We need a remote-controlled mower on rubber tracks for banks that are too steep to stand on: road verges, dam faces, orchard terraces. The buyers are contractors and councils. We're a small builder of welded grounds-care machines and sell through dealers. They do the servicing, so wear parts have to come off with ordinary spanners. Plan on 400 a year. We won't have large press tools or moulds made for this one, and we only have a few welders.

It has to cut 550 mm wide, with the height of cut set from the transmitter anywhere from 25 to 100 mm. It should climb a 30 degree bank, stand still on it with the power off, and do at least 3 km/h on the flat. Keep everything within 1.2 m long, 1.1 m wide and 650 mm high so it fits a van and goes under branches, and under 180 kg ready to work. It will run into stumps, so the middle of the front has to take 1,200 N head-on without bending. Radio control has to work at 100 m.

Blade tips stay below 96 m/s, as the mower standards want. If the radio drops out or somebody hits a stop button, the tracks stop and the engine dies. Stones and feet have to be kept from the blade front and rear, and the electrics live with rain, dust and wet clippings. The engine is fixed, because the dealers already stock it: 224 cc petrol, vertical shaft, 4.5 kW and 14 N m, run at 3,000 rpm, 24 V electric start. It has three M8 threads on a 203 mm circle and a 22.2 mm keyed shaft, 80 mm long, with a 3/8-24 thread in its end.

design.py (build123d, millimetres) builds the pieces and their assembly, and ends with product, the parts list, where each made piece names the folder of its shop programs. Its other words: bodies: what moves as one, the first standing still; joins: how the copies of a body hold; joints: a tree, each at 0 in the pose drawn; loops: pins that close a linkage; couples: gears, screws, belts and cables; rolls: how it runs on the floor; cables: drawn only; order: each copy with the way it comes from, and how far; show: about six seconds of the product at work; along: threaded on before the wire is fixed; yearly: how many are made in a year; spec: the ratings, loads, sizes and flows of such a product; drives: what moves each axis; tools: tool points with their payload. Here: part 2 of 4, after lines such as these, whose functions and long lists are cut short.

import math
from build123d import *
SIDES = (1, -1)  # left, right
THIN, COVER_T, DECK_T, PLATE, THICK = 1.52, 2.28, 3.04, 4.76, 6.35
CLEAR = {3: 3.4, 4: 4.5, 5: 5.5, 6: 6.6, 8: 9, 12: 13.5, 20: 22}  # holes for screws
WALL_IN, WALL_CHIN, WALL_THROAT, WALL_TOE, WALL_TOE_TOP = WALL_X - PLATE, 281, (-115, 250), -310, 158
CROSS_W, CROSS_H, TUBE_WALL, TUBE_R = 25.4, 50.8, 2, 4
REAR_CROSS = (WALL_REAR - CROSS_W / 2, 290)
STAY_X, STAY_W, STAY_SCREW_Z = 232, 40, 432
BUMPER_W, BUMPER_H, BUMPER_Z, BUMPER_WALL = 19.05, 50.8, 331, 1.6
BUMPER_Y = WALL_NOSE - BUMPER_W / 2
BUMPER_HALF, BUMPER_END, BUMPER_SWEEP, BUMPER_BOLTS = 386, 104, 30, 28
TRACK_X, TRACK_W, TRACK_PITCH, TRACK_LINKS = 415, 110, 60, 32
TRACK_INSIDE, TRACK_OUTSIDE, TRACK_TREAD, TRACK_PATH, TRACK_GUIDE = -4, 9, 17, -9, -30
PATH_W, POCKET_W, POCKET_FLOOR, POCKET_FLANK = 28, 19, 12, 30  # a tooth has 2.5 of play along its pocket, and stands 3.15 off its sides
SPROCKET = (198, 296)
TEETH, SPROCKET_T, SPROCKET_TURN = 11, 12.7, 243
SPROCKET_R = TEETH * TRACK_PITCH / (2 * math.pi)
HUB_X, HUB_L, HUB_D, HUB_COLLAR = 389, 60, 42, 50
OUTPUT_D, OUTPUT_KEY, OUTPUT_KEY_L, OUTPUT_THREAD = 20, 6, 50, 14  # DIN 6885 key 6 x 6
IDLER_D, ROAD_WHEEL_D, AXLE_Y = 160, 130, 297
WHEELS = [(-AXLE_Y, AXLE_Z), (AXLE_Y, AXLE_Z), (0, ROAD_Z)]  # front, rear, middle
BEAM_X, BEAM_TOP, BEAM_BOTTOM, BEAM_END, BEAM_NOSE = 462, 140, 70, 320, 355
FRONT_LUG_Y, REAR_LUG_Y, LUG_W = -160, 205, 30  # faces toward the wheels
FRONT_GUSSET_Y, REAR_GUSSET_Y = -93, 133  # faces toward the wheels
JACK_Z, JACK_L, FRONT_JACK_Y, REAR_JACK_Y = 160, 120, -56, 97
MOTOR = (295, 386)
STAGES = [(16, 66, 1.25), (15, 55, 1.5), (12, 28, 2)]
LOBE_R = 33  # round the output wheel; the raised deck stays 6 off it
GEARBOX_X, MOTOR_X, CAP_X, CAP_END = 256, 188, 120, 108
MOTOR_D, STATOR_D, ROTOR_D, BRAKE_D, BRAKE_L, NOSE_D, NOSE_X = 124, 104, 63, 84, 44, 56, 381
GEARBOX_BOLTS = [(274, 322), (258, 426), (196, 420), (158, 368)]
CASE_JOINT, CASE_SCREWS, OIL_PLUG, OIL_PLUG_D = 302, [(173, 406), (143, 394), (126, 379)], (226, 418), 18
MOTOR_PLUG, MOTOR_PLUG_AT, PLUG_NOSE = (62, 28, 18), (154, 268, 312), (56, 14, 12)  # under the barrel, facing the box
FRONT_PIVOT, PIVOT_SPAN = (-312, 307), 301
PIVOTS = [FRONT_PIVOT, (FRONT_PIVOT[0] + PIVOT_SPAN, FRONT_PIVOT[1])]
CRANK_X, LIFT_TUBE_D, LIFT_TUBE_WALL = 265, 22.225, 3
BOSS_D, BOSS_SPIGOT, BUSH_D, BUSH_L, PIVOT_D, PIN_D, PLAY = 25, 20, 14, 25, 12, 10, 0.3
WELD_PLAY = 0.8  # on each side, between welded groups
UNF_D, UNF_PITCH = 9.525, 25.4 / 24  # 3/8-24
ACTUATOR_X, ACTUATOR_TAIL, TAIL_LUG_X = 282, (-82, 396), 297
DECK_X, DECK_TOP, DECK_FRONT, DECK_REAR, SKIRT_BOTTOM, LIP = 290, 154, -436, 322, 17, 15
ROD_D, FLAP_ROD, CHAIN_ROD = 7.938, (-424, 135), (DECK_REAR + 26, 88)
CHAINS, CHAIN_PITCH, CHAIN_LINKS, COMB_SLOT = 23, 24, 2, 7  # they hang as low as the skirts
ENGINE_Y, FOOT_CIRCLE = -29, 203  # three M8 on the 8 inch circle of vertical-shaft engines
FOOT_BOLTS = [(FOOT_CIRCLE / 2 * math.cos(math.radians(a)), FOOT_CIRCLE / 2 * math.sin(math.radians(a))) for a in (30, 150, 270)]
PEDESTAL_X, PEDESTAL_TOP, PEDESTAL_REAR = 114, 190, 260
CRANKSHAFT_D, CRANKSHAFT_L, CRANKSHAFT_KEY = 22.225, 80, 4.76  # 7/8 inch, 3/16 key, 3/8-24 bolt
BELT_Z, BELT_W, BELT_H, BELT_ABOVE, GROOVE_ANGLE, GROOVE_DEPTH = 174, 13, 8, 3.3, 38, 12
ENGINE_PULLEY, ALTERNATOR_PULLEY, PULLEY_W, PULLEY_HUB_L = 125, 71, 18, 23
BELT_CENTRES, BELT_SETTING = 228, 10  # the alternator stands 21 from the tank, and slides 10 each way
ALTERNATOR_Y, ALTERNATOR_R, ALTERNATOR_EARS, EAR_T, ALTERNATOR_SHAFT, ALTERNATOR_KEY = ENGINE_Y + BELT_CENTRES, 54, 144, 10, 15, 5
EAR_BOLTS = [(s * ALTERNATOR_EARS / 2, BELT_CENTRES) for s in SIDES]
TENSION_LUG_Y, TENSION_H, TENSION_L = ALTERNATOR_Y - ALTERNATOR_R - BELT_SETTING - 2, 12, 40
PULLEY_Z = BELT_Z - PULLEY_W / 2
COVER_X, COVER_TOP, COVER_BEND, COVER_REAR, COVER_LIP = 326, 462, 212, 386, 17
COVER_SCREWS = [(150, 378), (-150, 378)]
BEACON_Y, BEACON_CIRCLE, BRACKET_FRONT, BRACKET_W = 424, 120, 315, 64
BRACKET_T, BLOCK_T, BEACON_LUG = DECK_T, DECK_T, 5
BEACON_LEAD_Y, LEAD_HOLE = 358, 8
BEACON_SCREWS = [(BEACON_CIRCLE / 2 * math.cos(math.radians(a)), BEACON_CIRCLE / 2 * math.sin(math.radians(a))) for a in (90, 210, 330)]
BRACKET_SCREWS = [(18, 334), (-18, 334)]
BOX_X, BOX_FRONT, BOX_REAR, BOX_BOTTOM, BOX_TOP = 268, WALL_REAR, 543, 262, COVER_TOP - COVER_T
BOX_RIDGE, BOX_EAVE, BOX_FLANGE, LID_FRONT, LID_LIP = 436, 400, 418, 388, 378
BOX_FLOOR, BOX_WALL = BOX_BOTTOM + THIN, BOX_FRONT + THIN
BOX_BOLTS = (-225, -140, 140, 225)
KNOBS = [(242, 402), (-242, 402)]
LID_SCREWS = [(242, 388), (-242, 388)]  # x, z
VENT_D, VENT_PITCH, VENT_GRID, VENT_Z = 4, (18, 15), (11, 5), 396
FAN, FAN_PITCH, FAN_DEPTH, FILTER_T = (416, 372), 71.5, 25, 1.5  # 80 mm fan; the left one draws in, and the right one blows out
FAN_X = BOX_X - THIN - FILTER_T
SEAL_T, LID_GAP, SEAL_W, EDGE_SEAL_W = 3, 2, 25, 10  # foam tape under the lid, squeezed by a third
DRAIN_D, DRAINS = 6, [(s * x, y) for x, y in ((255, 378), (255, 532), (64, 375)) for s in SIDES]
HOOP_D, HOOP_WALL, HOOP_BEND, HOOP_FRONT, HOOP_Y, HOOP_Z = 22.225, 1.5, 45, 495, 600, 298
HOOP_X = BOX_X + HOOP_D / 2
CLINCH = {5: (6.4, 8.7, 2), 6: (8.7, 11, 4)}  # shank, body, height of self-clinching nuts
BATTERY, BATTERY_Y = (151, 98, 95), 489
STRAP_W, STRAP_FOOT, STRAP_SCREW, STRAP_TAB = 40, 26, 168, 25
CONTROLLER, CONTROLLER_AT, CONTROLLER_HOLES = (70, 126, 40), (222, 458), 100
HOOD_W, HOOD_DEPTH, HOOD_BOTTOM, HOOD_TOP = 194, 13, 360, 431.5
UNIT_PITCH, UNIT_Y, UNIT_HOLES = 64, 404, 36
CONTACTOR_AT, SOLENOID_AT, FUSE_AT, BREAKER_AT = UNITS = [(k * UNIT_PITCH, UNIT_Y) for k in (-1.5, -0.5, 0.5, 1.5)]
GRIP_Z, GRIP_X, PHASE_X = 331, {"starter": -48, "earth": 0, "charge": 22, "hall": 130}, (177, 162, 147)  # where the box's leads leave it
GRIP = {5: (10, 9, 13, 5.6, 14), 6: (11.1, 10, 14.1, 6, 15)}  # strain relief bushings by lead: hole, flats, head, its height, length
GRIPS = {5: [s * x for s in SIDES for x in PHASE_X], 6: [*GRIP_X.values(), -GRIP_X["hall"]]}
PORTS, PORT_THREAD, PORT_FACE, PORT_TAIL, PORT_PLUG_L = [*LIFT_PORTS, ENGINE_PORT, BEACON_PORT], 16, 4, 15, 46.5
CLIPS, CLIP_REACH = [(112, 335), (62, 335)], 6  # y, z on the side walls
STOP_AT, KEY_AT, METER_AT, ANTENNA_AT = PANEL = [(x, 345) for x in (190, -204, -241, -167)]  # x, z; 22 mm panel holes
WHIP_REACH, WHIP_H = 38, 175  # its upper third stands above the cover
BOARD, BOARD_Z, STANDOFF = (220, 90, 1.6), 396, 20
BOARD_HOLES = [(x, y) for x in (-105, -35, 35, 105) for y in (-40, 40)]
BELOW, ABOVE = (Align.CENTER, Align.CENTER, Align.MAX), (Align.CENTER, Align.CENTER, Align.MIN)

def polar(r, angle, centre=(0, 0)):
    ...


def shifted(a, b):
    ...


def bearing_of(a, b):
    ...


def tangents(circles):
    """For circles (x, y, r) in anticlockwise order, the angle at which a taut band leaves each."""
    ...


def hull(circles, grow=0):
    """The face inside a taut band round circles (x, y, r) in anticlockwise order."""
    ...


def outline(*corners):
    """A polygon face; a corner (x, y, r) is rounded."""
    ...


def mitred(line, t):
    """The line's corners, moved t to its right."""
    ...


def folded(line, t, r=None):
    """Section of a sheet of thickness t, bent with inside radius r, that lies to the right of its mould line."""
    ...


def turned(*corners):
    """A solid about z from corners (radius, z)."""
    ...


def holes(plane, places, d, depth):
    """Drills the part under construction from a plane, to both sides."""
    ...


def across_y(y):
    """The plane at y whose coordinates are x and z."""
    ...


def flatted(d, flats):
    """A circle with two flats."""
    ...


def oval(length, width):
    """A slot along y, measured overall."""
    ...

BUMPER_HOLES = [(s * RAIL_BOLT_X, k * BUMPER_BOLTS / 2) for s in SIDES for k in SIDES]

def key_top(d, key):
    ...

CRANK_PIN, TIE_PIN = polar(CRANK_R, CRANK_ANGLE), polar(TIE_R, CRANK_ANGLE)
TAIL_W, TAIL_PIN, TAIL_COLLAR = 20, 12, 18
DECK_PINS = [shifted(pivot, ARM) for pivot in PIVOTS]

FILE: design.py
def make_bracket_block():
    """Lies on the cover, and holds the beacon's bracket clear of the lid."""
    with BuildPart() as block:
        with BuildSketch():
            with Locations((0, BRACKET_FRONT)):
                RectangleRounded(BRACKET_W, COVER_REAR - BRACKET_FRONT, 6, align=(Align.CENTER, Align.MIN))
        extrude(amount=BLOCK_T)
        holes(Plane.XY, BRACKET_SCREWS, CLEAR[5], BLOCK_T)
        holes(Plane.XY, [(0, BEACON_LEAD_Y)], LEAD_HOLE + 6, BLOCK_T)
    return block.part


CONTROLLER_SCREWS = [(s * CONTROLLER_AT[0], CONTROLLER_AT[1] + k * CONTROLLER_HOLES / 2) for s in SIDES for k in SIDES]
UNIT_SCREWS = [(x + k * UNIT_HOLES / 2, y) for x, y in UNITS for k in SIDES]
BOARD_SCREWS = [(x, BOARD_Z + y) for x, y in BOARD_HOLES]
FAN_SCREWS = [(FAN[0] + i * FAN_PITCH / 2, FAN[1] + k * FAN_PITCH / 2) for i in SIDES for k in SIDES]


def make_box_front():
    """The perforated front wall, with the flange on which cover and lid lie."""
    front, top = across_y(BOX_FRONT), Plane.XY.offset(BOX_TOP)
    with BuildPart() as wall:
        extrude(Plane.YZ * folded([(BOX_FRONT, BOX_BOTTOM), (BOX_FRONT, BOX_TOP), (BOX_FLANGE, BOX_TOP)], THIN), BOX_X - THIN, both=True)
        holes(front, [Pos(0, VENT_Z) * place for place in GridLocations(*VENT_PITCH, *VENT_GRID).local_locations], VENT_D, THIN)
        holes(front, [(x, REAR_CROSS[1]) for x in BOX_BOLTS], CLEAR[8], THIN)
        holes(front, [(s * STAY_X, STAY_SCREW_Z) for s in SIDES], CLEAR[6], THIN)
        for lead, places in GRIPS.items():
            for x in places:
                extrude(front * Pos(x, GRIP_Z) * flatted(*GRIP[lead][:2]), -THIN, mode=Mode.SUBTRACT)
        holes(front, PORTS, PORT_THREAD + 0.3, THIN)
        holes(front, BOARD_SCREWS, CLEAR[3], THIN)
        holes(top, KNOBS, CLINCH[6][0], THIN)
        holes(top, COVER_SCREWS, CLINCH[5][0], THIN)
    return wall.part


def make_vent_hood():
    """Covers the vents from inside and is open below, so that spray runs down to the drains and not onto the board"""
    half, back, gap = HOOD_W / 2, BOX_WALL + HOOD_DEPTH, 2 * THIN + 0.5
    with BuildPart() as hood:
        extrude(Plane.XY.offset(HOOD_BOTTOM) * folded([(-half, BOX_WALL), (-half, back), (half, back), (half, BOX_WALL)], THIN), HOOD_TOP - gap - HOOD_BOTTOM)
        extrude(Plane.YZ * folded([(BOX_WALL, HOOD_TOP), (back, HOOD_TOP), (back, HOOD_BOTTOM)], THIN), half - gap, both=True)
    return hood.part


def make_box_tray():
    """Floor and rear wall"""
    floor, rear = Plane.XY.offset(BOX_BOTTOM), across_y(BOX_REAR)
    with BuildPart() as tray:
        extrude(Plane.YZ * folded([(BOX_REAR, BOX_EAVE - 2), (BOX_REAR, BOX_BOTTOM), (BOX_WALL, BOX_BOTTOM)], THIN), BOX_X - THIN, both=True)
        holes(floor, CONTROLLER_SCREWS + UNIT_SCREWS, CLEAR[5], THIN)
        holes(floor, [(s * STRAP_SCREW, BATTERY_Y) for s in SIDES], CLINCH[6][0], THIN)
        holes(floor, DRAINS, DRAIN_D, THIN)
        holes(rear, LID_SCREWS, CLINCH[5][0], THIN)
        holes(rear, PANEL, 22.3, THIN)
    return tray.part


def make_box_side():
    with BuildPart() as side:
        with BuildSketch():
            add(outline((BOX_FRONT, BOX_BOTTOM), (BOX_REAR, BOX_BOTTOM, 3), (BOX_REAR, BOX_EAVE, 3), (BOX_RIDGE, BOX_TOP, 3), (BOX_FRONT, BOX_TOP, 3)))
            for r in (12, 22, 32):  # the fan's grille
                for turn in range(0, 360, 90):
                    gap = math.degrees(4.5 / r)
                    SlotArc(CenterArc(FAN, r, turn + gap, 90 - 2 * gap, mode=Mode.PRIVATE), 5.5, mode=Mode.SUBTRACT)
        extrude(amount=THIN)
        holes(Plane.XY, FAN_SCREWS, CLEAR[4], THIN)
    return side.part


def make_rear_hoop():
    with BuildPart() as hoop:
        with BuildLine() as path:
            FilletPolyline((HOOP_X, HOOP_FRONT), (HOOP_X, HOOP_Y), (-HOOP_X, HOOP_Y), (-HOOP_X, HOOP_FRONT), radius=HOOP_BEND)
        with BuildSketch(across_y(HOOP_FRONT)):
            with Locations((HOOP_X, 0)):
                Circle(HOOP_D / 2)
                Circle(HOOP_D / 2 - HOOP_WALL, mode=Mode.SUBTRACT)
        sweep(path=path.line)
    return hoop.part


def over_box(rise, front, rear):
    """A line in y and z from front to rear, that far above the top edge of the box's sides."""
    start, ridge, end = mitred([(front, BOX_TOP), (BOX_RIDGE, BOX_TOP), (BOX_REAR, BOX_EAVE)], -rise)
    return [start, ridge, (rear, ridge[1] + (rear - ridge[0]) * math.tan(math.radians(bearing_of(ridge, end))))]


def make_lid():
    with BuildPart() as lid:
        extrude(Plane.YZ * folded([*over_box(LID_GAP + THIN, LID_FRONT, BOX_REAR + THIN), (BOX_REAR + THIN, LID_LIP)], THIN), BOX_X, both=True)
        holes(Plane.XY.offset(BOX_TOP + LID_GAP), KNOBS, CLEAR[6], THIN)
        holes(across_y(BOX_REAR), LID_SCREWS, CLEAR[5], THIN)
    return lid.part


def make_front_seal():
    """Stuck under the lid, over the box's flange; drawn at its free thickness"""
    with BuildPart() as seal:
        with Locations((0, LID_FRONT + SEAL_W / 2, BOX_TOP + LID_GAP)):
            Box(2 * BOX_X, SEAL_W, SEAL_T, align=BELOW)
        holes(Plane.XY.offset(BOX_TOP), KNOBS, 8, SEAL_T)
    return seal.part


def make_edge_seal():
    """Stuck under the lid, over the edge of a side; drawn at its free thickness"""
    with BuildPart() as seal:
        extrude(Plane.YZ * folded(over_box(LID_GAP, LID_FRONT + SEAL_W, BOX_REAR - THIN), SEAL_T, 0.1), EDGE_SEAL_W / 2, both=True)
    return seal.part


def make_battery_strap():
    """A hat over both batteries, with a tab down each one's front and back"""
    x, y, top = BATTERY[0] + THIN + 0.5, BATTERY[1] / 2 + THIN + 0.5, BATTERY[2] + THIN
    with BuildPart() as strap:
        extrude(Plane.XZ * folded([(-x - STRAP_FOOT, THIN), (-x, THIN), (-x, top), (x, top), (x, THIN), (x + STRAP_FOOT, THIN)], THIN), STRAP_W / 2, both=True)
        tabs = folded([(-y, top - STRAP_TAB), (-y, top), (y, top), (y, top - STRAP_TAB)], THIN)
        for side in SIDES:
            extrude(Plane.YZ.offset(side * BATTERY[0] / 2) * tabs, STRAP_TAB / 2, both=True)
        holes(Plane.XY, [(s * STRAP_SCREW, 0) for s in SIDES], CLEAR[6], THIN)
    return strap.part


def make_control_board():
    """Reads the receiver, sets both motor controllers, and switches lift, starter, ignition and contactor"""
    with BuildPart() as board:
        Box(*BOARD, align=ABOVE)
        holes(Plane.XY, BOARD_HOLES, 3.2, BOARD[2])
    return board.part


# ---------------------------------------------------------------- bought: track and belt

TRACK_CIRCLES = [(*SPROCKET, SPROCKET_R), *[(y, z, IDLER_D / 2 - TRACK_PATH) for y, z in WHEELS[:2]]]


def track_stations():
    """A place on the pitch line at each half link, z outward; every second one lies on a sprocket tooth."""
    leave, runs = tangents(TRACK_CIRCLES), []
    for k, (a, b) in enumerate(zip(TRACK_CIRCLES, TRACK_CIRCLES[1:] + TRACK_CIRCLES[:1])):
        wrap = (leave[k] - leave[k - 1]) % 360
        runs.append((math.radians(wrap) * a[2], a, leave[k - 1], wrap))
        runs.append((math.dist(polar(a[2], leave[k], a), polar(b[2], leave[k], b)), a, leave[k], 0))
    total, first = sum(run[0] for run in runs), math.radians((SPROCKET_TURN - leave[-1]) % (360 / TEETH)) * SPROCKET_R
    for k in range(2 * TRACK_LINKS):
        s = (first + k * total / (2 * TRACK_LINKS)) % total
        for length, circle, start, wrap in runs:
            if s < length:
                break
            s -= length
        angle = start + wrap * s / length
        point = polar(0 if wrap else s, angle + 90, polar(circle[2], angle, circle))
        yield Location(Plane((*point, 0), x_dir=(*polar(1, angle + 90), 0), z_dir=(*polar(1, angle), 0)))


def frustum(z0, foot, z1, top):
    return Solid.make_loft([Wire.make_polygon([(x, y, z) for x, y in corners]) for z, corners in ((z0, foot), (z1, top))], ruled=True)


def oblong(length, y0, y1):
    return [(-length / 2, y0), (length / 2, y0), (length / 2, y1), (-length / 2, y1)]


def tread_lug(side):
    """A Y that opens toward the track's edge, with sipes across its crest."""
    edge = TRACK_W / 2 - 0.5
    foot = [(6, 12), (13, 34), (20, edge), (9, edge), (0, 42), (-9, edge), (-20, edge), (-13, 34), (-6, 12)]
    crest = [(3, 14), (9, 33), (17, edge - 1), (13, edge - 1), (0, 35), (-13, edge - 1), (-17, edge - 1), (-9, 33), (-3, 14)]
    with BuildPart(mode=Mode.PRIVATE) as lug:
        add(frustum(TRACK_OUTSIDE - 3, [(x, side * y) for x, y in foot], TRACK_TREAD, [(x, side * y) for x, y in crest]))
        with Locations(*[(0, side * y, TRACK_TREAD) for y in (21, 29, 43)]):
            Box(TRACK_PITCH, 2, 4, mode=Mode.SUBTRACT)
    return lug.part.solid()


def make_track():
    """Two staggered rows of forked lugs outside, with a broken rib between them; inside, a path with the sprocket's pockets between two rows of guide lugs."""
    stations, edge, path, floor = list(track_stations()), TRACK_W / 2, PATH_W / 2, TRACK_OUTSIDE - 2.5
    lugs = [tread_lug(s) for s in SIDES]
    guides = [frustum(TRACK_INSIDE + 1, oblong(21, s * (path + 0.5), s * (path + 17)), TRACK_GUIDE, oblong(9, s * (path + 3), s * (path + 11))) for s in SIDES]
    bar = frustum(TRACK_OUTSIDE - 2, oblong(10, -16, 16), TRACK_TREAD - 1, oblong(5, -16, 14))
    spine = Pos(-8, 0, 0) * frustum(TRACK_OUTSIDE - 5, oblong(44, -8, 0), TRACK_TREAD - 3, oblong(41, -6, -2))
    mouth = POCKET_FLOOR + 2 * (floor - TRACK_PATH + 3) * math.tan(math.radians(POCKET_FLANK))
    pocket = frustum(TRACK_PATH - 3, oblong(mouth, -POCKET_W / 2, POCKET_W / 2), floor, oblong(POCKET_FLOOR, -POCKET_W / 2, POCKET_W / 2))
    notches = [Pos(x, s * edge, 0) * frustum(-1, oblong(2, -0.4, 0.4), 7, oblong(2, -1.2, 1.2)) for s in SIDES for x in (-6, 0, 6)]
    with BuildPart() as track:
        extrude(hull(TRACK_CIRCLES, TRACK_OUTSIDE) - hull(TRACK_CIRCLES, TRACK_INSIDE), edge, both=True)
        extrude(hull(TRACK_CIRCLES, 0) - hull(TRACK_CIRCLES, TRACK_PATH), path, both=True)
        add([place * solid for place in stations[::2] for solid in (lugs[0], spine)] + [place * solid for place in stations[1::2] for solid in (lugs[1], bar, *guides)])
        add([place * solid for place in stations[::2] for solid in (pocket, *notches)], mode=Mode.SUBTRACT)
        Box(2 * BEAM_NOSE, 10, TRACK_W, align=(Align.CENTER, Align.MAX, Align.CENTER), mode=Mode.SUBTRACT)  # lugs flatten on the ground
    return track.part


def make_belt():
    """V-belt A, as it lies in the pulleys; origin on the crankshaft."""
    pulleys = [(0, 0, ENGINE_PULLEY / 2), (0, BELT_CENTRES, ALTERNATOR_PULLEY / 2)]
    leave, low = tangents(pulleys)[0], BELT_W / 2 - BELT_H * math.tan(math.radians(GROOVE_ANGLE / 2))
    start = Plane((*polar(ENGINE_PULLEY / 2, leave), 0), x_dir=(*polar(1, leave), 0), z_dir=(*polar(1, leave + 90), 0))
    section = outline((BELT_ABOVE, -BELT_W / 2), (BELT_ABOVE, BELT_W / 2), (BELT_ABOVE - BELT_H, low), (BELT_ABOVE - BELT_H, -low))
    edges = hull(pulleys).outer_wire().edges()
    with BuildPart() as belt:
        sweep(start * section, Wire(edges[1:] + edges[:1]))
    return belt.part


# ---------------------------------------------------------------- bought: gearmotors (x and y are the machine's y and z; z is its x)

PITCH_RADII = [(pinion * module / 2, wheel * module / 2) for pinion, wheel, module in STAGES]
GEAR_RATIO = math.prod(wheel / pinion for pinion, wheel, module in STAGES)
SECOND_SHAFT = polar(sum(PITCH_RADII[2]), 80, SPROCKET)
SPAN, LEG, OTHER_LEG = math.dist(SECOND_SHAFT, MOTOR), sum(PITCH_RADII[1]), sum(PITCH_RADII[0])
FIRST_SHAFT = polar(LEG, bearing_of(SECOND_SHAFT, MOTOR) + math.degrees(math.acos((SPAN**2 + LEG**2 - OTHER_LEG**2) / (2 * SPAN * LEG))), SECOND_SHAFT)
GEAR_X = [GEARBOX_X + 8, GEARBOX_X + 20, GEARBOX_X + 36, GEARBOX_X + 56]  # the faces of the three stages
OUTPUT_BEARINGS = [WALL_IN - 4, NOSE_X - 21]  # 6005, 25 x 47 x 12
CASTLE_X = HUB_X + HUB_L + 2.5
CASTLE_PIN_X = CASTLE_X + 14


def make_left_gearbox():
    with BuildPart() as case:
        extrude(Plane.XY.offset(GEARBOX_X) * hull([(*SPROCKET, LOBE_R), (*MOTOR, STATOR_D / 2 + 1), *[(*p, 12) for p in GEARBOX_BOLTS[1:]]]), WALL_IN - GEARBOX_X)
        extrude(Plane.XY.offset(CASE_JOINT) * hull([(*p, 9) for p in (GEARBOX_BOLTS[2], *CASE_SCREWS[1:], GEARBOX_BOLTS[3])]), -12)  # the flange where its halves meet
        with Locations((*CASE_SCREWS[0], CASE_JOINT)):
            Cylinder(7, WALL_IN - CASE_JOINT, align=ABOVE, mode=Mode.SUBTRACT)
        with Locations((*MOTOR, MOTOR_X)):
            Cylinder(STATOR_D / 2, GEARBOX_X - MOTOR_X, align=ABOVE)
            Cylinder(MOTOR_D / 2, 12, align=ABOVE)
            Cylinder(BRAKE_D / 2, BRAKE_L, align=ABOVE, mode=Mode.SUBTRACT)
        with Locations((*SPROCKET, WALL_IN)):
            Cylinder(NOSE_D / 2, NOSE_X - WALL_IN, align=ABOVE)
        chamfer(case.faces().sort_by(Axis.Z)[-1].edges(), 1)
        with BuildSketch(Plane.XY.offset(GEAR_X[0] - 0.2)):  # the oil bath
            for centre, r in zip((MOTOR, FIRST_SHAFT, SECOND_SHAFT, SPROCKET), (14, *(wheel + 2 for pinion, wheel in PITCH_RADII))):
                with Locations(centre):
                    Circle(r)
        extrude(amount=GEAR_X[3] - GEAR_X[0] + 0.4, mode=Mode.SUBTRACT)
        holes(Plane.XY.offset((GEAR_X[0] + GEAR_X[3]) / 2), [FIRST_SHAFT, SECOND_SHAFT], 10.06, (GEAR_X[3] - GEAR_X[0]) / 2 + 6)
        holes(Plane.XY.offset(MOTOR_X), [MOTOR], 15.06, GEAR_X[0] - MOTOR_X)
        with Locations((*SPROCKET, GEAR_X[3])):
            Cylinder(15, NOSE_X, align=ABOVE, mode=Mode.SUBTRACT)
        with Locations(*[(*SPROCKET, x) for x in OUTPUT_BEARINGS]):
            Cylinder(23.5, 12, align=ABOVE, mode=Mode.SUBTRACT)
        with Locations((*SPROCKET, NOSE_X - 7)):
            Cylinder(23.5, 7, align=ABOVE, mode=Mode.SUBTRACT)
        holes(Plane.XY.offset(WALL_IN), GEARBOX_BOLTS, 8, 18)  # M8
    return case.part


def make_right_gearbox():
    return mirror(make_left_gearbox(), Plane.XY)


def gear_cluster(stage):
    """A countershaft with the wheel of one stage and the pinion of the next, drawn at their pitch circles."""
    with BuildPart() as cluster:
        for r, start, end in ((5, GEAR_X[0] - 5, GEAR_X[3] + 5), (PITCH_RADII[stage][1] - 0.1, GEAR_X[stage], GEAR_X[stage + 1] - 1),
                              (PITCH_RADII[stage + 1][0] - 0.1, GEAR_X[stage + 1] - 1, GEAR_X[3] if stage else GEAR_X[2] - 1), (7, GEAR_X[0], GEAR_X[3])):
            with Locations((0, 0, start)):
                Cylinder(r, end - start, align=ABOVE)
    return cluster.part


def make_output_shaft():
    with BuildPart() as shaft:
        add(turned((0, GEAR_X[2]), (PITCH_RADII[2][1] - 0.1, GEAR_X[2]), (PITCH_RADII[2][1] - 0.1, GEAR_X[3]), (12.5, GEAR_X[3]), (12.5, HUB_X), (OUTPUT_D / 2, HUB_X),
                   (OUTPUT_D / 2, HUB_X + HUB_L - 2), (OUTPUT_THREAD / 2, HUB_X + HUB_L - 2), (OUTPUT_THREAD / 2, CASTLE_X + 19), (OUTPUT_THREAD / 2 - 1, CASTLE_X + 20), (0, CASTLE_X + 20)))
        with Locations((key_top(OUTPUT_D, OUTPUT_KEY), 0, HUB_X + HUB_L / 2)):
            add(parallel_key(OUTPUT_KEY, OUTPUT_KEY_L), mode=Mode.SUBTRACT)
        holes(Plane.YZ, [(0, CASTLE_PIN_X)], 3.2, OUTPUT_THREAD)
    return shaft.part


def ring(bore, d, width):
    with BuildPart() as sleeve:
        Cylinder(d / 2, width, align=ABOVE)
        Cylinder(bore / 2, width, align=ABOVE, mode=Mode.SUBTRACT)
    return sleeve.part


def make_output_seal():
    """Its lip is sprung onto the 25 mm shaft."""
    return turned((23.5, 0), (23.5, 7), (13.5, 7), (11.7, 2), (12.6, 0.6), (15, 0.6), (15, 5.4), (21.5, 5.4), (21.5, 0))


def make_motor_housing():
    """A finned aluminium barrel round the stator."""
    with BuildPart() as housing:
        with BuildSketch(Plane.XY.offset(CAP_X)):
            Circle(MOTOR_D / 2 - 5)
            with PolarLocations(MOTOR_D / 2 - 4, 36):
                Rectangle(8, 4)
        extrude(amount=MOTOR_X - CAP_X)
        with Locations((0, 0, CAP_X + 6)):
            Cylinder(STATOR_D / 2, MOTOR_X, align=ABOVE, mode=Mode.SUBTRACT)
        holes(Plane.XY, [(0, 0)], 15.06, MOTOR_X)
    return housing.part


def make_motor_rotor():
    """Shaft, magnets, brake disc and pinion."""
    with BuildPart() as rotor:
        for r, start, end in ((7.5, CAP_X - 4, GEAR_X[0]), (ROTOR_D / 2, CAP_X + 12, MOTOR_X - 6), (30, MOTOR_X + 8, MOTOR_X + 16), (PITCH_RADII[0][0] - 0.1, GEAR_X[0], GEAR_X[1] - 1)):
            with Locations((0, 0, start)):
                Cylinder(r, end - start, align=ABOVE)
    return rotor.part


def make_motor_cap():
    """Covers the Hall sensors."""
    with BuildPart() as cap:
        add(turned((0, CAP_END), (MOTOR_D / 2, CAP_END, 3), (MOTOR_D / 2, CAP_X), (STATOR_D / 2, CAP_X), (STATOR_D / 2, CAP_END + 4), (0, CAP_END + 4)))
        with BuildSketch(Plane.XY.offset(CAP_END)):
            with PolarLocations(48, 20):
                Rectangle(12, 10)
            Circle(38)
            Circle(14, mode=Mode.SUBTRACT)
        extrude(amount=2, mode=Mode.SUBTRACT)
    return cap.part


def make_oil_plug():
    with BuildPart() as plug:
        add(turned((0, 0), (OIL_PLUG_D / 2, 0), (OIL_PLUG_D / 2, 9, 1.5), (0, 9)))
        with BuildSketch(Plane.XY.offset(9)):
            RegularPolygon(4, 6, major_radius=False)
        extrude(amount=-5, mode=Mode.SUBTRACT)
    return plug.part


def keyed_nose(grow):
    """The part of the motor's plug that enters its socket, along -y; a rib on top keys it."""
    w, length, h = PLUG_NOSE
    with BuildPart(mode=Mode.PRIVATE) as nose:
        with BuildSketch(Plane.XZ):
            RectangleRounded(w + 2 * grow, h + 2 * grow, 3)
            with Locations((w / 4, h / 2)):
                Rectangle(3 + 2 * grow, 3 + 2 * grow)
        extrude(amount=length + grow)
    return nose.part


def make_motor_socket():
    """A terminal box under the barrel; origin in its mouth, with the machine's axes"""
    w, length, h = MOTOR_PLUG
    with BuildPart() as box:
        with Locations((0, -length / 2, -h / 2 - 2)):
            Box(w + 4, length, 50, align=ABOVE)
        holes(Plane.YZ, [(MOTOR[0] - MOTOR_PLUG_AT[1], MOTOR[1] - MOTOR_PLUG_AT[2])], MOTOR_D + 0.1, w)
        add(keyed_nose(0.1), mode=Mode.SUBTRACT)
        with Locations((0, -11, -h / 2 - 2)):
            Box(12, 6, 2, mode=Mode.SUBTRACT)  # the latch drops in here
    return box.part


def make_motor_plug():
    """Three phases, the Hall sensors and the brake in one shell, with a latch beneath"""
    w, length, h = MOTOR_PLUG
    under = -h / 2 - 2.1
    with BuildPart() as plug:
        with BuildSketch(Plane.XZ):
            RectangleRounded(w, h, 4)
        extrude(amount=-length)
        add(keyed_nose(0))
        latch = outline((20, 0), (16, 0), (16, under), (-8.1, under), (-8.1, under + 0.7), (-13, under), (-13, under - 1.5), (20, under - 1.5))
        extrude(Plane.YZ * latch, 5, both=True)
    return plug.part


def make_brake():
    """Spring-applied, in the gearbox's bell; its armature stands off the rotor's disc while the coil is fed."""
    with BuildPart() as brake:
        add(turned((9, BRAKE_L), (BRAKE_D / 2, BRAKE_L), (BRAKE_D / 2, 4), (9, 4), (9, 7.7), (33, 7.7), (33, 16.3), (9, 16.3)))
    return brake.part


# ---------------------------------------------------------------- bought: actuators (origin on the tail pin, z along the rod, x toward the motor)

ACTUATOR_HEAD = shifted(FRONT_PIVOT, CRANK_PIN)
ACTUATOR_L = math.dist(ACTUATOR_TAIL, ACTUATOR_HEAD)
ACTUATOR_GEARS, ACTUATOR_TUBE, ACTUATOR_NOSE, ACTUATOR_MOTOR = 38, 60, ACTUATOR_L - 19, 38


def make_actuator_case():
    with BuildPart() as case:
        with BuildSketch(Plane.XY.offset(ACTUATOR_GEARS)):
            with Locations((ACTUATOR_MOTOR / 2 + 2, 0)):
                RectangleRounded(ACTUATOR_MOTOR + 40, 40, 13)
        extrude(amount=ACTUATOR_TUBE - ACTUATOR_GEARS)
        with BuildSketch(Plane.XY.offset(ACTUATOR_TUBE)) as tube:
            Rectangle(34, 34)
            chamfer(tube.vertices(), 6)
        extrude(amount=ACTUATOR_NOSE - 12 - ACTUATOR_TUBE)
        with Locations((ACTUATOR_MOTOR, 0, ACTUATOR_TUBE)):
            add(turned((0, 0), (19.5, 0), (19.5, 88, 2), (7, 88), (6, 93), (0, 93)))
            for z in (7, 14, 80):  # the seams of the motor's end shields
                add(turned((19, z), (19.6, z), (19.6, z + 0.8), (19, z + 0.8)), mode=Mode.SUBTRACT)
        with Locations(*[(ACTUATOR_MOTOR + s * 13, 0, ACTUATOR_TUBE + 88) for s in SIDES]):
            add(screw_head(3))
        with Locations(*[Location((-17, 0, z), (0, -90, 0)) for z in (ACTUATOR_TUBE + 9, ACTUATOR_NOSE - 19)]):  # these hold the end switches
            add(screw_head(3))
        extrude(Plane.YZ * outline((-12, -11, 10), (12, -11, 10), (14, ACTUATOR_GEARS), (-14, ACTUATOR_GEARS)), TAIL_W / 2, both=True)
        holes(Plane.YZ, [(0, 0)], TAIL_PIN + 0.1, TAIL_W)
        with Locations((0, 0, ACTUATOR_TUBE)):
            Cylinder(10.05, ACTUATOR_L, align=ABOVE, mode=Mode.SUBTRACT)
        with Locations((ACTUATOR_MOTOR, 0, ACTUATOR_GEARS)):
            Cylinder(5, 8, align=BELOW)  # cable gland
    return case.part


def make_actuator_cap():
    with BuildPart() as cap:
        with BuildSketch(Plane.XY.offset(ACTUATOR_NOSE - 12)) as face:
            Rectangle(34, 34)
            chamfer(face.vertices(), 6)
            Circle(10.05, mode=Mode.SUBTRACT)
        extrude(amount=12)
        chamfer(cap.faces().sort_by(Axis.Z)[-1].outer_wire().edges(), 2)
    return cap.part


def make_actuator_rod():
    with BuildPart() as rod:
        add(turned((0, ACTUATOR_TUBE), (10, ACTUATOR_TUBE), (10, ACTUATOR_L + 10), (9, ACTUATOR_L + 11), (2, ACTUATOR_L + 11), (0, ACTUATOR_L + 9)))
        holes(Plane.YZ, [(0, ACTUATOR_L)], PIN_D + 0.1, TAIL_W)
    return rod.part


# ---------------------------------------------------------------- bought: engine and alternator (origin on the shaft, in the mounting face)

CASE_TOP, SHROUD_TOP, GRILLE_TOP, BARREL_Z = 105, 198, 244, 62
CROWN_Y, CROWN_TOP, CROWN_R = -10, 191, 1000
SHROUD, SPINE = [(0, 0, 124), (-60, -216, 24), (38, -206, 24)], [(0, 0, 108), (-34, -184, 18), (20, -178, 18)]
BROW = outline((-44, -100), (-30, -158, 12), (16, -154, 12), (44, -100))
CARBURETTOR, GRILLE_NUTS = (112, -180), [polar(106, turn) for turn in (30, 150, 270)]
CLEANER = outline((64, -212, 18), (166, -200, 42), (166, -60, 20), (64, -60, 18))
FUEL_SOLENOID_AT, FUEL_SOLENOID_L = (CARBURETTOR[0], CARBURETTOR[1] + 18, 26), 34
SHOULDER_Z = PULLEY_Z + PULLEY_HUB_L - PEDESTAL_TOP  # the pulleys bear here


def make_engine_block():
    with BuildPart() as block:
        with BuildSketch():
            Circle(90)
            for x, y in FOOT_BOLTS:
                add(hull([(0, 0, 50), (x, y, 13)]))
        extrude(amount=22)
        Cylinder(88, CASE_TOP, align=ABOVE)
        with BuildSketch(*[across_y(y) for y in range(-104, -170, -9)]):  # cylinder fins
            with Locations((-8, BARREL_Z + 3)):
                RectangleRounded(104, 80, 14)
        extrude(amount=3)
        for y, depth, w, h in ((-60, 115, 78, 62), (-172, 32, 104, 86), (-204, 18, 80, 78)):  # barrel, head, rocker cover
            with BuildSketch(across_y(y)):
                with Locations((-8, BARREL_Z)):
                    RectangleRounded(w, h, 20)
            extrude(amount=depth)
        fillet(block.edges().group_by(Axis.Y)[0], 6)
        with BuildSketch(across_y(-222)):  # the rocker cover's bolts
            with Locations((-8, BARREL_Z)):
                with GridLocations(50, 48, 2, 2):
                    RegularPolygon(4, 6, major_radius=False)
        extrude(amount=4)
        with Locations(Location((40, CARBURETTOR[1], BARREL_Z), (0, 90, 0))):  # intake and carburettor
            Cylinder(15, 90, align=ABOVE)
        with Locations((*CARBURETTOR, 16)):
            Cylinder(18, 74, align=ABOVE)
        with BuildSketch(downward(*CARBURETTOR, 16), Location((CARBURETTOR[0] - 6, CARBURETTOR[1] - 13, 21), (110, 0, 0))):  # the bowl's bolt and drain screw
            RegularPolygon(4, 6, major_radius=False)
        extrude(amount=8)
        with BuildSketch(forward(38, -200, 34)):  # spark plug
            RegularPolygon(8, 6, major_radius=False)
        extrude(amount=14)
        with Locations(forward(38, -200, 34)):
            Cylinder(5, 26, align=ABOVE)
        holes(Plane.XY, [(0, 0)], 28.06, CASE_TOP)
        holes(Plane.XY, FOOT_BOLTS, 8, 22)  # M8
    return block.part


def make_fuel_solenoid():
    """On the carburettor's bowl; its spring shuts the main jet unless the coil is fed"""
    return turned((0, 0), (5, 0), (5, 6), (9, 6), (9, FUEL_SOLENOID_L, 2), (0, FUEL_SOLENOID_L))


def make_crankshaft():
    """With its flywheel and cooling fan."""
    with BuildPart() as crank:
        add(turned((0, -CRANKSHAFT_L), (CRANKSHAFT_D / 2 - 1, -CRANKSHAFT_L), (CRANKSHAFT_D / 2, 1 - CRANKSHAFT_L), (CRANKSHAFT_D / 2, SHOULDER_Z), (14, SHOULDER_Z),
                   (14, CASE_TOP + 0.2), (20, CASE_TOP + 0.2), (20, CASE_TOP + 8), (84, CASE_TOP + 8), (84, 150), (30, 150), (30, 205), (0, 205)))
        with BuildSketch(Plane.XY.offset(150)):
            with PolarLocations(68, 14):
                Rectangle(28, 2.5, rotation=25)
        extrude(amount=36)
        with Locations((key_top(CRANKSHAFT_D, CRANKSHAFT_KEY), 0, SHOULDER_Z - 36)):
            add(parallel_key(CRANKSHAFT_KEY, 63.5), mode=Mode.SUBTRACT)
        holes(Plane.XY.offset(-CRANKSHAFT_L), [(0, 0)], UNF_D, 36)
    return crank.part


def crowned(plan, bottom, rise, edge):
    """A plan drawn up to the engine's crown, which falls toward the cylinder head; its top edge is rounded."""
    with BuildPart(mode=Mode.PRIVATE) as body:
        extrude(Plane.XY.offset(bottom) * plan, GRILLE_TOP - bottom)
        with Locations(Location((0, CROWN_Y, CROWN_TOP + rise - CROWN_R), (0, 90, 0))):
            Cylinder(CROWN_R, DECK_X * 2, mode=Mode.INTERSECT)
        fillet(body.faces().sort_by(Axis.Z)[-1].edges(), edge)
    return body.part


def make_shroud():
    """Falls from the fan toward the cylinder head, with a spine in two steps."""
    with BuildPart() as shroud:
        add(crowned(hull(SHROUD), CASE_TOP, 0, 12))
        add(crowned(hull(SPINE), CASE_TOP + 20, 5, 9))
        add(crowned(BROW, CASE_TOP + 40, 11, 4))
        with Locations((0, 0, 170)):
            Cone(118, 111, SHROUD_TOP - 170, align=ABOVE)
        holes(Plane.XY, [(0, 0)], 172, GRILLE_TOP)
        with BuildSketch():
            add(CLEANER)
            offset(amount=2)
            Circle(119, mode=Mode.SUBTRACT)
        extrude(amount=GRILLE_TOP, mode=Mode.SUBTRACT)
        with Locations(*[(-95 - 3 * k, -128 + 12 * k, 172) for k in range(4)]):  # louvres
            Box(20, 5, 30, align=ABOVE, mode=Mode.SUBTRACT)
    return shroud.part


def make_intake_grille():
    foot, top, rise = 104, 81, GRILLE_TOP - SHROUD_TOP
    with BuildPart() as grille:
        add(turned((foot - 4, 0), (110, 0), (110, 3), (foot, 3), (top, rise, 5), (0, rise), (0, rise - 3), (top - 3, rise - 3)))
        with BuildSketch(Plane.XY.offset(6)):
            for turn in [group + 11 * k - 16.5 for group in range(0, 360, 60) for k in range(4)]:
                add(outline(*[polar(r, turn + a) for r, a in ((60, -4.5), (120, -4.5), (120, 4.5), (60, 4.5))]))
        extrude(amount=rise - 13, mode=Mode.SUBTRACT)
        for z in (13.5, 22, 30.5):
            r = foot - (foot - top) * (z - 3) / (rise - 3)
            add(turned((r - 3.5, z), (r - 1.5, z), (r - 2.5, z + 2), (r - 4.5, z + 2)))
        with BuildSketch(Plane.XY.offset(rise)):
            with PolarLocations(58, 24):
                Rectangle(24, 6, rotation=20)
        extrude(amount=-3, mode=Mode.SUBTRACT)
        with Locations((0, 0, rise)):
            Cylinder(42, 1.5, align=ABOVE)
        with Locations((0, 0, 3)):
            with PolarLocations(108, 6, start_angle=30):  # scallops for its nuts
                Cylinder(7, rise, align=ABOVE, mode=Mode.SUBTRACT)
    return grille.part


def make_air_cleaner():
    with BuildPart() as cleaner:
        add(crowned(CLEANER, 90, 0, 16))
        holes(Plane.XY, [(0, 0)], 242, GRILLE_TOP)
        with BuildSketch(Plane.XY.offset(180)):  # the lid's knob
            with Locations((112, -122)):
                Circle(18)
                with PolarLocations(21, 8):
                    Circle(4.5, mode=Mode.SUBTRACT)
        extrude(amount=16)
    return cleaner.part


def make_fuel_tank():
    with BuildPart() as tank:
        with BuildSketch(Plane.XY.offset(CASE_TOP)):
            add(outline((-152, 10, 12), (152, 10, 12), (152, 153, 45), (-152, 153, 45)))
        extrude(amount=78)
        fillet(tank.faces().sort_by(Axis.Z)[-1].edges(), 10)
        holes(Plane.XY, [(0, 0)], 2 * SHROUD[0][2] + 1, GRILLE_TOP)
        with Locations((0, 90, CASE_TOP - 12)):  # its bracket lies against the crankcase's side
            Box(120, 80, 12, align=ABOVE)
        with Locations((0, 0, CASE_TOP - 12)):
            Cylinder(88, 12, align=ABOVE, mode=Mode.SUBTRACT)
        with Locations((103, 106, 180)):
            Cylinder(22, 14, align=ABOVE)
        with BuildSketch(Plane.XY.offset(192)):  # filler cap
            with Locations((103, 106)):
                Circle(31)
                with PolarLocations(35, 10):
                    Circle(6, mode=Mode.SUBTRACT)
        extrude(amount=19)
    return tank.part


def make_silencer():
    with BuildPart() as silencer:
        with Locations((-140, -150, 4)):
            Box(84, 124, 92, align=ABOVE)
        fillet(silencer.edges(), 10)
        with Locations(*[(-140, -150 + k * 62, z) for k in SIDES for z in range(20, 90, 14)]):  # slots of the heat guard
            Box(56, 8, 7, mode=Mode.SUBTRACT)
        with Locations(Location((-60, -188, BARREL_Z), (0, -90, 0))):
            Cylinder(13, 42, align=ABOVE)
    return silencer.part


STARTER_AT = polar(88 + 30, 185)

def make_starter():
    with BuildPart() as starter:
        with Locations((*STARTER_AT, 26)):
            Cylinder(30, CASE_TOP - 26, align=ABOVE)
        fillet(starter.edges().group_by(Axis.Z)[0], 5)
        with Locations(Location((*STARTER_AT, 50), (-90, 0, 0))):
            Cylinder(3, 42, align=ABOVE)  # terminal
    return starter.part


ALTERNATOR_H, ALTERNATOR_STUDS = 118, [(22, 24), (-22, 24)]  # B+ and earth


def make_alternator():
    with BuildPart() as alternator:
        with BuildSketch():
            SlotCenterToCenter(ALTERNATOR_EARS, 24)
        extrude(amount=EAR_T)
        Cylinder(ALTERNATOR_R, ALTERNATOR_H, align=ABOVE)
        fillet(alternator.edges().group_by(Axis.Z)[-1], 10)
        with Locations((0, 0, 38)):
            Cylinder(ALTERNATOR_R + 2, 32, align=ABOVE)  # stator
        with PolarLocations(ALTERNATOR_R, 12, start_angle=15):  # cooling slots
            with Locations((0, 0, 24), (0, 0, 88)):
                Box(10, 10, 20, mode=Mode.SUBTRACT)
        with Locations(*[(x, y, ALTERNATOR_H) for x, y in ALTERNATOR_STUDS]):
            Cylinder(3, 12, align=ABOVE)
        add(turned((0, 0), (10.03, 0), (10.03, 24), (40.5, 24), (40.5, 84), (10.03, 84), (10.03, 100), (0, 100)), mode=Mode.SUBTRACT)
        for d, depth in ((CLEAR[8], EAR_T), (12, 1)):
            holes(Plane.XY, [(x, 0) for x, y in EAR_BOLTS], d, depth)
    return alternator.part


ALTERNATOR_NUT_Z = SHOULDER_Z - PULLEY_HUB_L
ALTERNATOR_END = ALTERNATOR_NUT_Z - 11


def make_alternator_rotor():
    with BuildPart() as rotor:
        add(turned((0, ALTERNATOR_END), (6, ALTERNATOR_END), (6, ALTERNATOR_NUT_Z + 1), (ALTERNATOR_SHAFT / 2, ALTERNATOR_NUT_Z + 1), (ALTERNATOR_SHAFT / 2, SHOULDER_Z),
                   (10, SHOULDER_Z), (10, 24.2), (40, 24.2), (40, 83.8), (10, 83.8), (10, 99), (0, 99)))
        with Locations((key_top(ALTERNATOR_SHAFT, ALTERNATOR_KEY), 0, SHOULDER_Z - 11)):
            add(parallel_key(ALTERNATOR_KEY, 16), mode=Mode.SUBTRACT)
    return rotor.part


def make_chain():
    """Links of DIN 5685 C 5 x 35; origin on the rod that it hangs from."""
    wire, pitch, width = 5, 35, 20
    with BuildPart() as link:
        path = (Plane.YZ * oval(pitch + wire, width - wire)).wire()
        with BuildSketch(Plane(path @ 0, z_dir=path % 0)):
            Circle(wire / 2)
        sweep(path=path)
    return Part([Location((0, 0, ROD_D / 2 - pitch / 2 - k * (pitch - 0.02)), (0, 0, 90 * k)) * link.part.solid() for k in range(CHAIN_LINKS)])


# ---------------------------------------------------------------- bought: electrics


def make_beacon_base():
    with BuildPart() as base:
        Cylinder(55, 3.5, align=ABOVE)
        with Locations(*BEACON_SCREWS):
            Cylinder(9, BEACON_LUG, align=ABOVE)
        Cylinder(53, 25, align=ABOVE)
        with Locations((0, 0, 25)):
            Cylinder(18, 40, align=ABOVE)  # the ring of LEDs
        holes(Plane.XY, BEACON_SCREWS, CLEAR[4], BEACON_LUG)
    return base.part


def make_beacon_lens():
    ribs = [corner for k in range(8) for corner in ((48.5 - 0.45 * k, 36 + 5.5 * k), (47.3 - 0.45 * k, 40 + 5.5 * k))]
    with BuildPart() as lens:
        add(turned((45, 25), (53, 25), (53, 33), (48, 34), *ribs, (44, 86, 5), (0, 87), (0, 84), (41, 83)))
    return lens.part


def block_with_studs(size, studs, tapped=()):
    """A cased unit that stands on z = 0, with terminal studs on top and M5 holes beneath."""
    with BuildPart() as unit:
        Box(*size, align=ABOVE)
        fillet(unit.edges().filter_by(Axis.Z), 4)
        with Locations(*[(x, y, size[2]) for x, y in studs]):
            Cylinder(6, 3, align=ABOVE)
            Cylinder(3, 12, align=ABOVE)
        if tapped:
            holes(Plane.XY, tapped, 5, 10)
    return unit.part


BATTERY_STUDS = [(60, -36), (-60, -36)]  # plus, minus
PHASE_STUDS, SUPPLY_STUDS = [(x, -52) for x in (14, 0, -14)], [(x, -34) for x in (-9, 9)]  # U, V, W; plus, minus
HALL_SOCKET, COMMAND_SOCKET = (0, -16), (0, 0)  # 8 poles with the brake; 4 poles
UNIT_STUDS, UNIT_TAPPED = [(14, 0), (-14, 0)], [(s * UNIT_HOLES / 2, 0) for s in SIDES]
CONTROLLER_TAPPED = [(0, s * CONTROLLER_HOLES / 2) for s in SIDES]
CONTACTOR, BREAKER, FUSE_HOLDER, FUSED_STUD, SOLENOID_H = (56, 44, 46), (60, 44, 34), (56, 26, 34), (0, 14), 42


def make_battery():
    with BuildPart() as battery:
        add(block_with_studs(BATTERY, BATTERY_STUDS))
        chamfer(battery.faces().filter_by(Plane.XY).sort_by(SortBy.AREA)[-2].outer_wire().edges(), 1)
    return battery.part


def make_controller():
    with BuildPart() as controller:
        add(block_with_studs(CONTROLLER, PHASE_STUDS + SUPPLY_STUDS, CONTROLLER_TAPPED))
        for at, w in ((HALL_SOCKET, 22), (COMMAND_SOCKET, 14)):  # shrouded, each with a keyway
            with Locations((*at, CONTROLLER[2])):
                Box(w + 3, 11, 8, align=ABOVE)
                Box(w, 8, 8, align=ABOVE, mode=Mode.SUBTRACT)
                Box(2, 6, 8, align=(Align.MIN, Align.MIN, Align.MIN), mode=Mode.SUBTRACT)
        with Locations((0, 37, CONTROLLER[2])):
            with GridLocations(7, 0, 9, 1):
                Box(4, 54, 24, mode=Mode.SUBTRACT)  # fins
    return controller.part


def make_contactor():
    return block_with_studs(CONTACTOR, UNIT_STUDS, UNIT_TAPPED)


def make_breaker():
    with BuildPart() as breaker:
        add(block_with_studs(BREAKER, [*UNIT_STUDS, FUSED_STUD], UNIT_TAPPED))
        with Locations((20, 14, BREAKER[2])):
            Cylinder(4, 6, align=ABOVE)  # reset button
    return breaker.part


def make_charge_fuse():
    with BuildPart() as holder:
        add(block_with_studs(FUSE_HOLDER, UNIT_STUDS, UNIT_TAPPED))
        with Locations((0, 0, FUSE_HOLDER[2])):
            Box(15, 12, 8, align=ABOVE)  # the link
    return holder.part


def make_solenoid():
    with BuildPart() as solenoid:
        with BuildSketch():
            SlotOverall(56, 24)
        extrude(amount=12)
        Cylinder(21, SOLENOID_H - 10, align=ABOVE)
        with Locations((0, 0, SOLENOID_H - 10)):
            add(block_with_studs((46, 44, 10), UNIT_STUDS))
        holes(Plane.XY, UNIT_TAPPED, 5, 10)
    return solenoid.part


def make_receiver():
    with BuildPart() as receiver:
        Box(47, 26, 15, align=ABOVE)
        fillet(receiver.edges().filter_by(Axis.Z), 3)
        with Locations((-14, 0, 15)):
            Box(12, 20, 8, mode=Mode.SUBTRACT)  # servo sockets
    return receiver.part


def make_fan_frame():
    with BuildPart() as frame:
        with BuildSketch():
            RectangleRounded(80, 80, 3.5)
        extrude(amount=FAN_DEPTH)
        Cylinder(38.2, FAN_DEPTH, align=ABOVE, mode=Mode.SUBTRACT)
        with BuildSketch():
            Circle(17.5)
            with PolarLocations(0, 2, angular_range=180):
                Rectangle(78, 4)
        extrude(amount=3)
        holes(Plane.XY, GridLocations(FAN_PITCH, FAN_PITCH, 2, 2).local_locations, 4.3, FAN_DEPTH)
    return frame.part


def make_fan_filter():
    """A ribbed frame between fan and wall; its gauze is not drawn"""
    with BuildPart() as frame:
        with BuildSketch():
            RectangleRounded(80, 80, 3.5)
            Circle(37, mode=Mode.SUBTRACT)
            with PolarLocations(0, 2, angular_range=180):
                Rectangle(78, 2)
        extrude(amount=FILTER_T)
        holes(Plane.XY, GridLocations(FAN_PITCH, FAN_PITCH, 2, 2).local_locations, 4.3, FILTER_T)
    return frame.part


def make_fan_rotor():
    with BuildPart() as rotor:
        with Locations((0, 0, 3.2)):
            Cylinder(17.5, 21, align=ABOVE)
        with Locations((0, 0, 14)):
            with PolarLocations(26, 7):
                Box(19, 22, 1.2, rotation=(45, 0, 0))
    return rotor.part


def panel_body(bezel, rise, depth):
    """A 22 mm panel device: bezel, barrel and contact block; the panel's face is z = 0."""
    with BuildPart() as device:
        add(turned((0, rise), (bezel / 2 - 1.5, rise), (bezel / 2, rise - 1.5), (bezel / 2, 0), (11, 0), (11, -13), (0, -13)))
        with Locations((0, 0, -13)):
            Box(15, 15, depth - 13, align=BELOW)
    return device.part


STOP_TRAVEL = 5


def make_stop_body():
    with BuildPart() as body:
        add(panel_body(29.5, 11, 47))
        Cylinder(9.1, 11, align=ABOVE, mode=Mode.SUBTRACT)
    return body.part


def make_stop_head():
    with BuildPart() as head:
        add(turned((0, 6), (9, 6), (9, 16), (20, 16, 1.5), (20, 32, 9), (0, 32)))
    return head.part


def make_antenna():
    """A whip on a knuckle; it stands along -y, and folds down to let the lid slide off."""
    with BuildPart() as antenna:
        add(turned((0, WHIP_REACH + 6), (6.5, WHIP_REACH + 6, 3), (6.5, 8), (14, 8, 2), (14, 0), (11, 0), (11, -13), (0, -13)))
        with Locations(Location((0, 0, WHIP_REACH), (90, 0, 0))):
            add(turned((0, 0), (5, 0), (5, 40), (3.5, WHIP_H, 3), (0, WHIP_H)))
    return antenna.part


def make_port():
    """A sealed M12 socket, put in from outside; the panel's face is z = 0."""
    r = PORT_THREAD / 2
    with BuildPart() as port:
        add(turned((0, -PORT_TAIL), (r, -PORT_TAIL), (r, 0), (10, 0), (10, PORT_FACE), (6, PORT_FACE), (6, -5), (4.2, -5), (4.2, PORT_FACE - 0.5), (0, PORT_FACE - 0.5)))
        with Locations((0, 4.2, -5)):
            Box(0.9, 1.4, 9, align=ABOVE, mode=Mode.SUBTRACT)  # keyway
    return port.part


def make_port_plug():
    """Its screw ring and its keyed body are drawn as one"""
    return turned((0, 0.5), (4.35, 0.5), (4.35, -8.5), (6, -8.5), (6, 0), (10, 0), (10, 5.5), (9.5, 5.5), (9.5, PORT_PLUG_L - 10), (8.7, PORT_PLUG_L - 10), (8.7, PORT_PLUG_L, 2), (0, PORT_PLUG_L))


def make_key():
    with BuildPart() as key:
        extrude(Plane.YZ * outline((-4, 9), (4, 9), (4, 18), (12, 18, 4), (12, 36, 7), (-12, 36, 7), (-12, 18, 4), (-4, 18)), 1, both=True)
    return key.part


def make_cable_clip():
    """Stuck on by its foot; the lead runs along x."""
    with BuildPart() as clip:
        Box(19, 19, 2, align=ABOVE)
        extrude(Plane.YZ * outline((-5, 2), (5, 2), (5, CLIP_REACH + 5, 4), (-5, CLIP_REACH + 5, 4)), 4, both=True)
        holes(Plane.YZ, [(0, CLIP_REACH)], 5.5, 4)
    return clip.part


def lead_grip(lead):
    """A strain relief bushing, closed on its lead and snapped into the box's wall."""
    hole, flats, head, rise, length = GRIP[lead]
    with BuildPart() as grip:
        add(turned((0, 0), (hole / 2 - 0.1, 0), (hole / 2 - 0.1, -THIN - 0.1), (hole / 2 + 0.5, -THIN - 0.1), (hole / 2 - 0.9, rise - length), (0, rise - length)))
        Box(2 * hole, flats - 0.2, 2 * length, mode=Mode.INTERSECT)
        extrude(flatted(head, flats + 2.4), rise)
        holes(Plane.XY, [(0, 0)], lead, length)
    return grip.part


def make_beacon_grommet():
    """Snaps into the cover; its sleeve stands up through block and bracket."""
    r, bore, top, under = LEAD_HOLE / 2, 2, BLOCK_T + BRACKET_T, -COVER_T
    with BuildPart() as grommet:
        add(turned((bore, top), (r + 2.5, top, 0.8), (r + 2.5, 0), (r, 0), (r, under), (r + 1.2, under), (r - 0.5, under - 3), (bore, under - 3)))
    return grommet.part


# ---------------------------------------------------------------- bought: fasteners and small parts

HEXAGON = {4: (7, 2.8, 3.2, 5), 5: (8, 3.5), 6: (10, 4, 5.2, 7), 8: (13, 5.3, 6.8, 9.2), UNF_D: (14.3, 6, 8.3), 12: (18, 7.5, 10.8, 14.4), 20: (30, 12.5, 18, 24)}  # flats, head, nut, lock nut
WASHER = {8: (8.4, 16, 1.6), 10: (10.5, 20, 2), 12: (13, 24, 2.5), 14: (15, 28, 2.5)}  # ISO 7089
ROUND_HEAD = {3: (5.7, 1.65, 2), 4: (7.6, 2.2, 2.5), 5: (9.5, 2.75, 3), 6: (10.5, 3.3, 4)}  # head, height, key
CLEVIS = {10: (18, 4.5), 12: (20, 5.5)}  # ISO 2341: head, cross hole to end
WASHER_8, SPRING_WASHER = WASHER[8][2], (8.1, 14.8, 2)  # DIN 127, pressed flat


def hexagon(flats, height):
    with BuildPart() as prism:
        with BuildSketch():
            RegularPolygon(flats / 2, 6, major_radius=False)
        extrude(amount=height)
        add(turned((0, 0), (flats, 0), (flats, height - 0.29 * flats), (flats * 0.49, height), (0, height)), mode=Mode.INTERSECT)
    return prism.part


def shank(d, length):
    return turned((0, 0), (d / 2, 0), (d / 2, 0.6 - length), (d / 2 - 0.6, -length), (0, -length))


def hex_bolt(d, length):
    with BuildPart() as bolt:
        add(hexagon(*HEXAGON[d][:2]))
        add(shank(d, length))
    return bolt.part


def nut(d, flats=None, height=None, locking=False):
    flats, height = flats or HEXAGON[d][0], height or HEXAGON[d][2]
    with BuildPart() as hex_nut:
        add(hexagon(flats, height))
        if locking:
            Cylinder(0.46 * flats, HEXAGON[d][3], align=ABOVE)
        holes(Plane.XY, [(0, 0)], d, 2 * height)
    return hex_nut.part


def make_castle_nut():
    with BuildPart() as castle:
        add(nut(OUTPUT_THREAD, 21, 16))
        with Locations((0, 0, 11)):
            with PolarLocations(0, 3, angular_range=180):
                Box(30, 3.6, 6, align=ABOVE, mode=Mode.SUBTRACT)
    return castle.part


def carriage_bolt(length):
    """DIN 603, M8."""
    with BuildPart() as bolt:
        add(turned((0, 0), (10, 0), (10, 1), (4, 4.5, 10), (0, 4.5)))
        Box(8, 8, 5, align=BELOW)
        add(shank(8, length))
    return bolt.part


def screw_head(d):
    head, height, key = ROUND_HEAD[d]
    with BuildPart(mode=Mode.PRIVATE) as dome:
        add(turned((0, 0), (head / 2, 0), (head / 2, height * 0.3), (head * 0.25, height), (0, height)))
        with BuildSketch(Plane.XY.offset(height)):
            RegularPolygon(key / 2, 6, major_radius=False)
        extrude(amount=-0.6 * height, mode=Mode.SUBTRACT)
    return dome.part


def round_head_screw(d, length):
    with BuildPart() as screw:
        add(screw_head(d))
        add(shank(d, length))
    return screw.part


def clinch_nut(d):
    shank_d, body, height = CLINCH[d]
    return turned((d / 2, -0.9), (shank_d / 2, -0.9), (shank_d / 2, 0), (body / 2, 0), (body / 2, height), (d / 2, height))


def clevis_pin(d, length):
    head, end = CLEVIS[d]
    with BuildPart() as pin:
        add(turned((0, 4), (head / 2 - 1, 4), (head / 2, 3), (head / 2, 0), (d / 2, 0), (d / 2, 2 - length), (d / 2 - 0.8, -length), (0, -length)))
        holes(Plane.YZ, [(0, end - length)], 3.2, d)
    return pin.part


def split_pin(hole, eye, legs):
    """As set: along x, with its eye beyond x = eye and its legs opened beyond x = -legs."""
    wire = 0.88 * hole
    with BuildPart() as pin:
        with BuildSketch(Plane.YZ.offset(-legs - wire)):
            Circle(wire / 2)
        extrude(amount=legs + eye + 1.5 * wire)
        with BuildSketch():
            with Locations((eye + wire + 0.1, 0)):
                Circle(wire)
                Circle(wire / 2, mode=Mode.SUBTRACT)
            for side in SIDES:
                with Locations(Location((-legs - 0.6 * wire, 0, 0), (0, 0, 180 + 65 * side))):
                    Rectangle(2.5 * wire, 0.45 * wire, align=(Align.MIN, Align.CENTER))
        extrude(amount=0.45 * wire, both=True)
    return pin.part


def parallel_key(width, length):
    """Round-ended, along z, with its top on x = 0."""
    with BuildPart() as key:
        with BuildSketch(Plane.YZ):
            SlotOverall(length, width, rotation=90)
        extrude(amount=-width)
    return key.part


def make_star_knob():
    with BuildPart() as knob:
        with BuildSketch(Plane.XY.offset(12)) as star:
            Circle(16)
            with PolarLocations(18, 7):
                Circle(4.8, mode=Mode.SUBTRACT)
            fillet(star.vertices(), 1.9)
        extrude(amount=9)
        Cylinder(7.5, 12, align=ABOVE)
        add(shank(6, 12))
    return knob.part


def make_tube_plug():
    with BuildPart() as plug:
        with BuildSketch():
            RectangleRounded(BUMPER_W, BUMPER_H, TUBE_R)
        extrude(amount=4)
        chamfer(plug.edges().group_by(Axis.Z)[-1], 1.5)
        with BuildSketch():
            RectangleRounded(BUMPER_W - 2 * BUMPER_WALL + 0.06, BUMPER_H - 2 * BUMPER_WALL + 0.06, TUBE_R - BUMPER_WALL)
        extrude(amount=-12)
    return plug.part


def make_hoop_plug():
    r = HOOP_D / 2 - HOOP_WALL + 0.03
    return turned((0, 4), (HOOP_D / 2, 4, 2), (HOOP_D / 2, 0), (r, 0), (r, -11), (r - 1, -12), (0, -12))


def make_standoff():
    with BuildPart() as standoff:
        with BuildSketch():
            RegularPolygon(2.75, 6, major_radius=False)
            Circle(1.5, mode=Mode.SUBTRACT)
        extrude(amount=STANDOFF)
    return standoff.part


# ---------------------------------------------------------------- places


def facing(point, way, x_dir=None):
    return Location(Plane(point, x_dir=x_dir, z_dir=way))


def outward(side, x, at=(0, 0), turn=0):
    """At (y, z) on that side, z pointing outward; x points rearward, and is then turned upward."""
    return facing((side * x, *at), (side, 0, 0), (0, *polar(1, turn)))


def inward(side, x, at=(0, 0), turn=0):
    return facing((side * x, *at), (-side, 0, 0), (0, *polar(1, turn)))


def upright(side, x, t, at=(0, 0), turn=0):
    """For a plate drawn in y and z that stands from x outward."""
    return facing((x if side > 0 else -x - t, *at), (1, 0, 0), (0, *polar(1, turn)))


def rearward(x, y, z):
    return facing((x, y, z), (0, 1, 0), (1, 0, 0))


def forward(x, y, z):
    return facing((x, y, z), (0, -1, 0), (1, 0, 0))


def downward(x, y, z):
    return facing((x, y, z), (0, 0, -1), (1, 0, 0))


def bumper_end(side):
    return Location((side * BUMPER_HALF, BUMPER_Y, BUMPER_Z), (0, 0, side * BUMPER_SWEEP)) * Rot(0, 90 - 90 * side, 0)


ACTUATOR_WAY = (0, *polar(1, bearing_of(ACTUATOR_TAIL, ACTUATOR_HEAD)))


def actuator(side):
    return facing((side * ACTUATOR_X, *ACTUATOR_TAIL), ACTUATOR_WAY, (-side, 0, 0))


if __name__ == "__main__":
    wheels = [(side, at) for at in WHEELS for side in SIDES]  # front, rear, middle; left before right
    pivots = [(side, at) for at in PIVOTS for side in SIDES]
    deck_pins = [(side, at) for at in DECK_PINS for side in SIDES]
    jacks = [(side, *row) for row in ((-1, FRONT_JACK_Y, FRONT_GUSSET_Y, FRONT_LUG_Y), (1, REAR_JACK_Y, REAR_GUSSET_Y, REAR_LUG_Y)) for side in SIDES]
    front_tie, rear_tie = (shifted(pivot, TIE_PIN) for pivot in PIVOTS)
    engine, alternator = Pos(0, ENGINE_Y, PEDESTAL_TOP), Pos(0, ALTERNATOR_Y, PEDESTAL_TOP)
    hatch_z, tension_z = DECK_TOP - DECK_T - THIN, PEDESTAL_TOP + TENSION_H
    fans = [outward(1, x, FAN) for x in (FAN_X - FAN_DEPTH, -FAN_X)]
    bumper_bolts = [(x, BUMPER_Z + z) for x, z in BUMPER_HOLES]
    bumper_face, lug_out, lug_in = BUMPER_Y - BUMPER_W / 2, CRANK_X + THICK + WELD_PLAY, CRANK_X - WELD_PLAY - PLATE
    tail_in = ACTUATOR_X - TAIL_W / 2 - PLAY
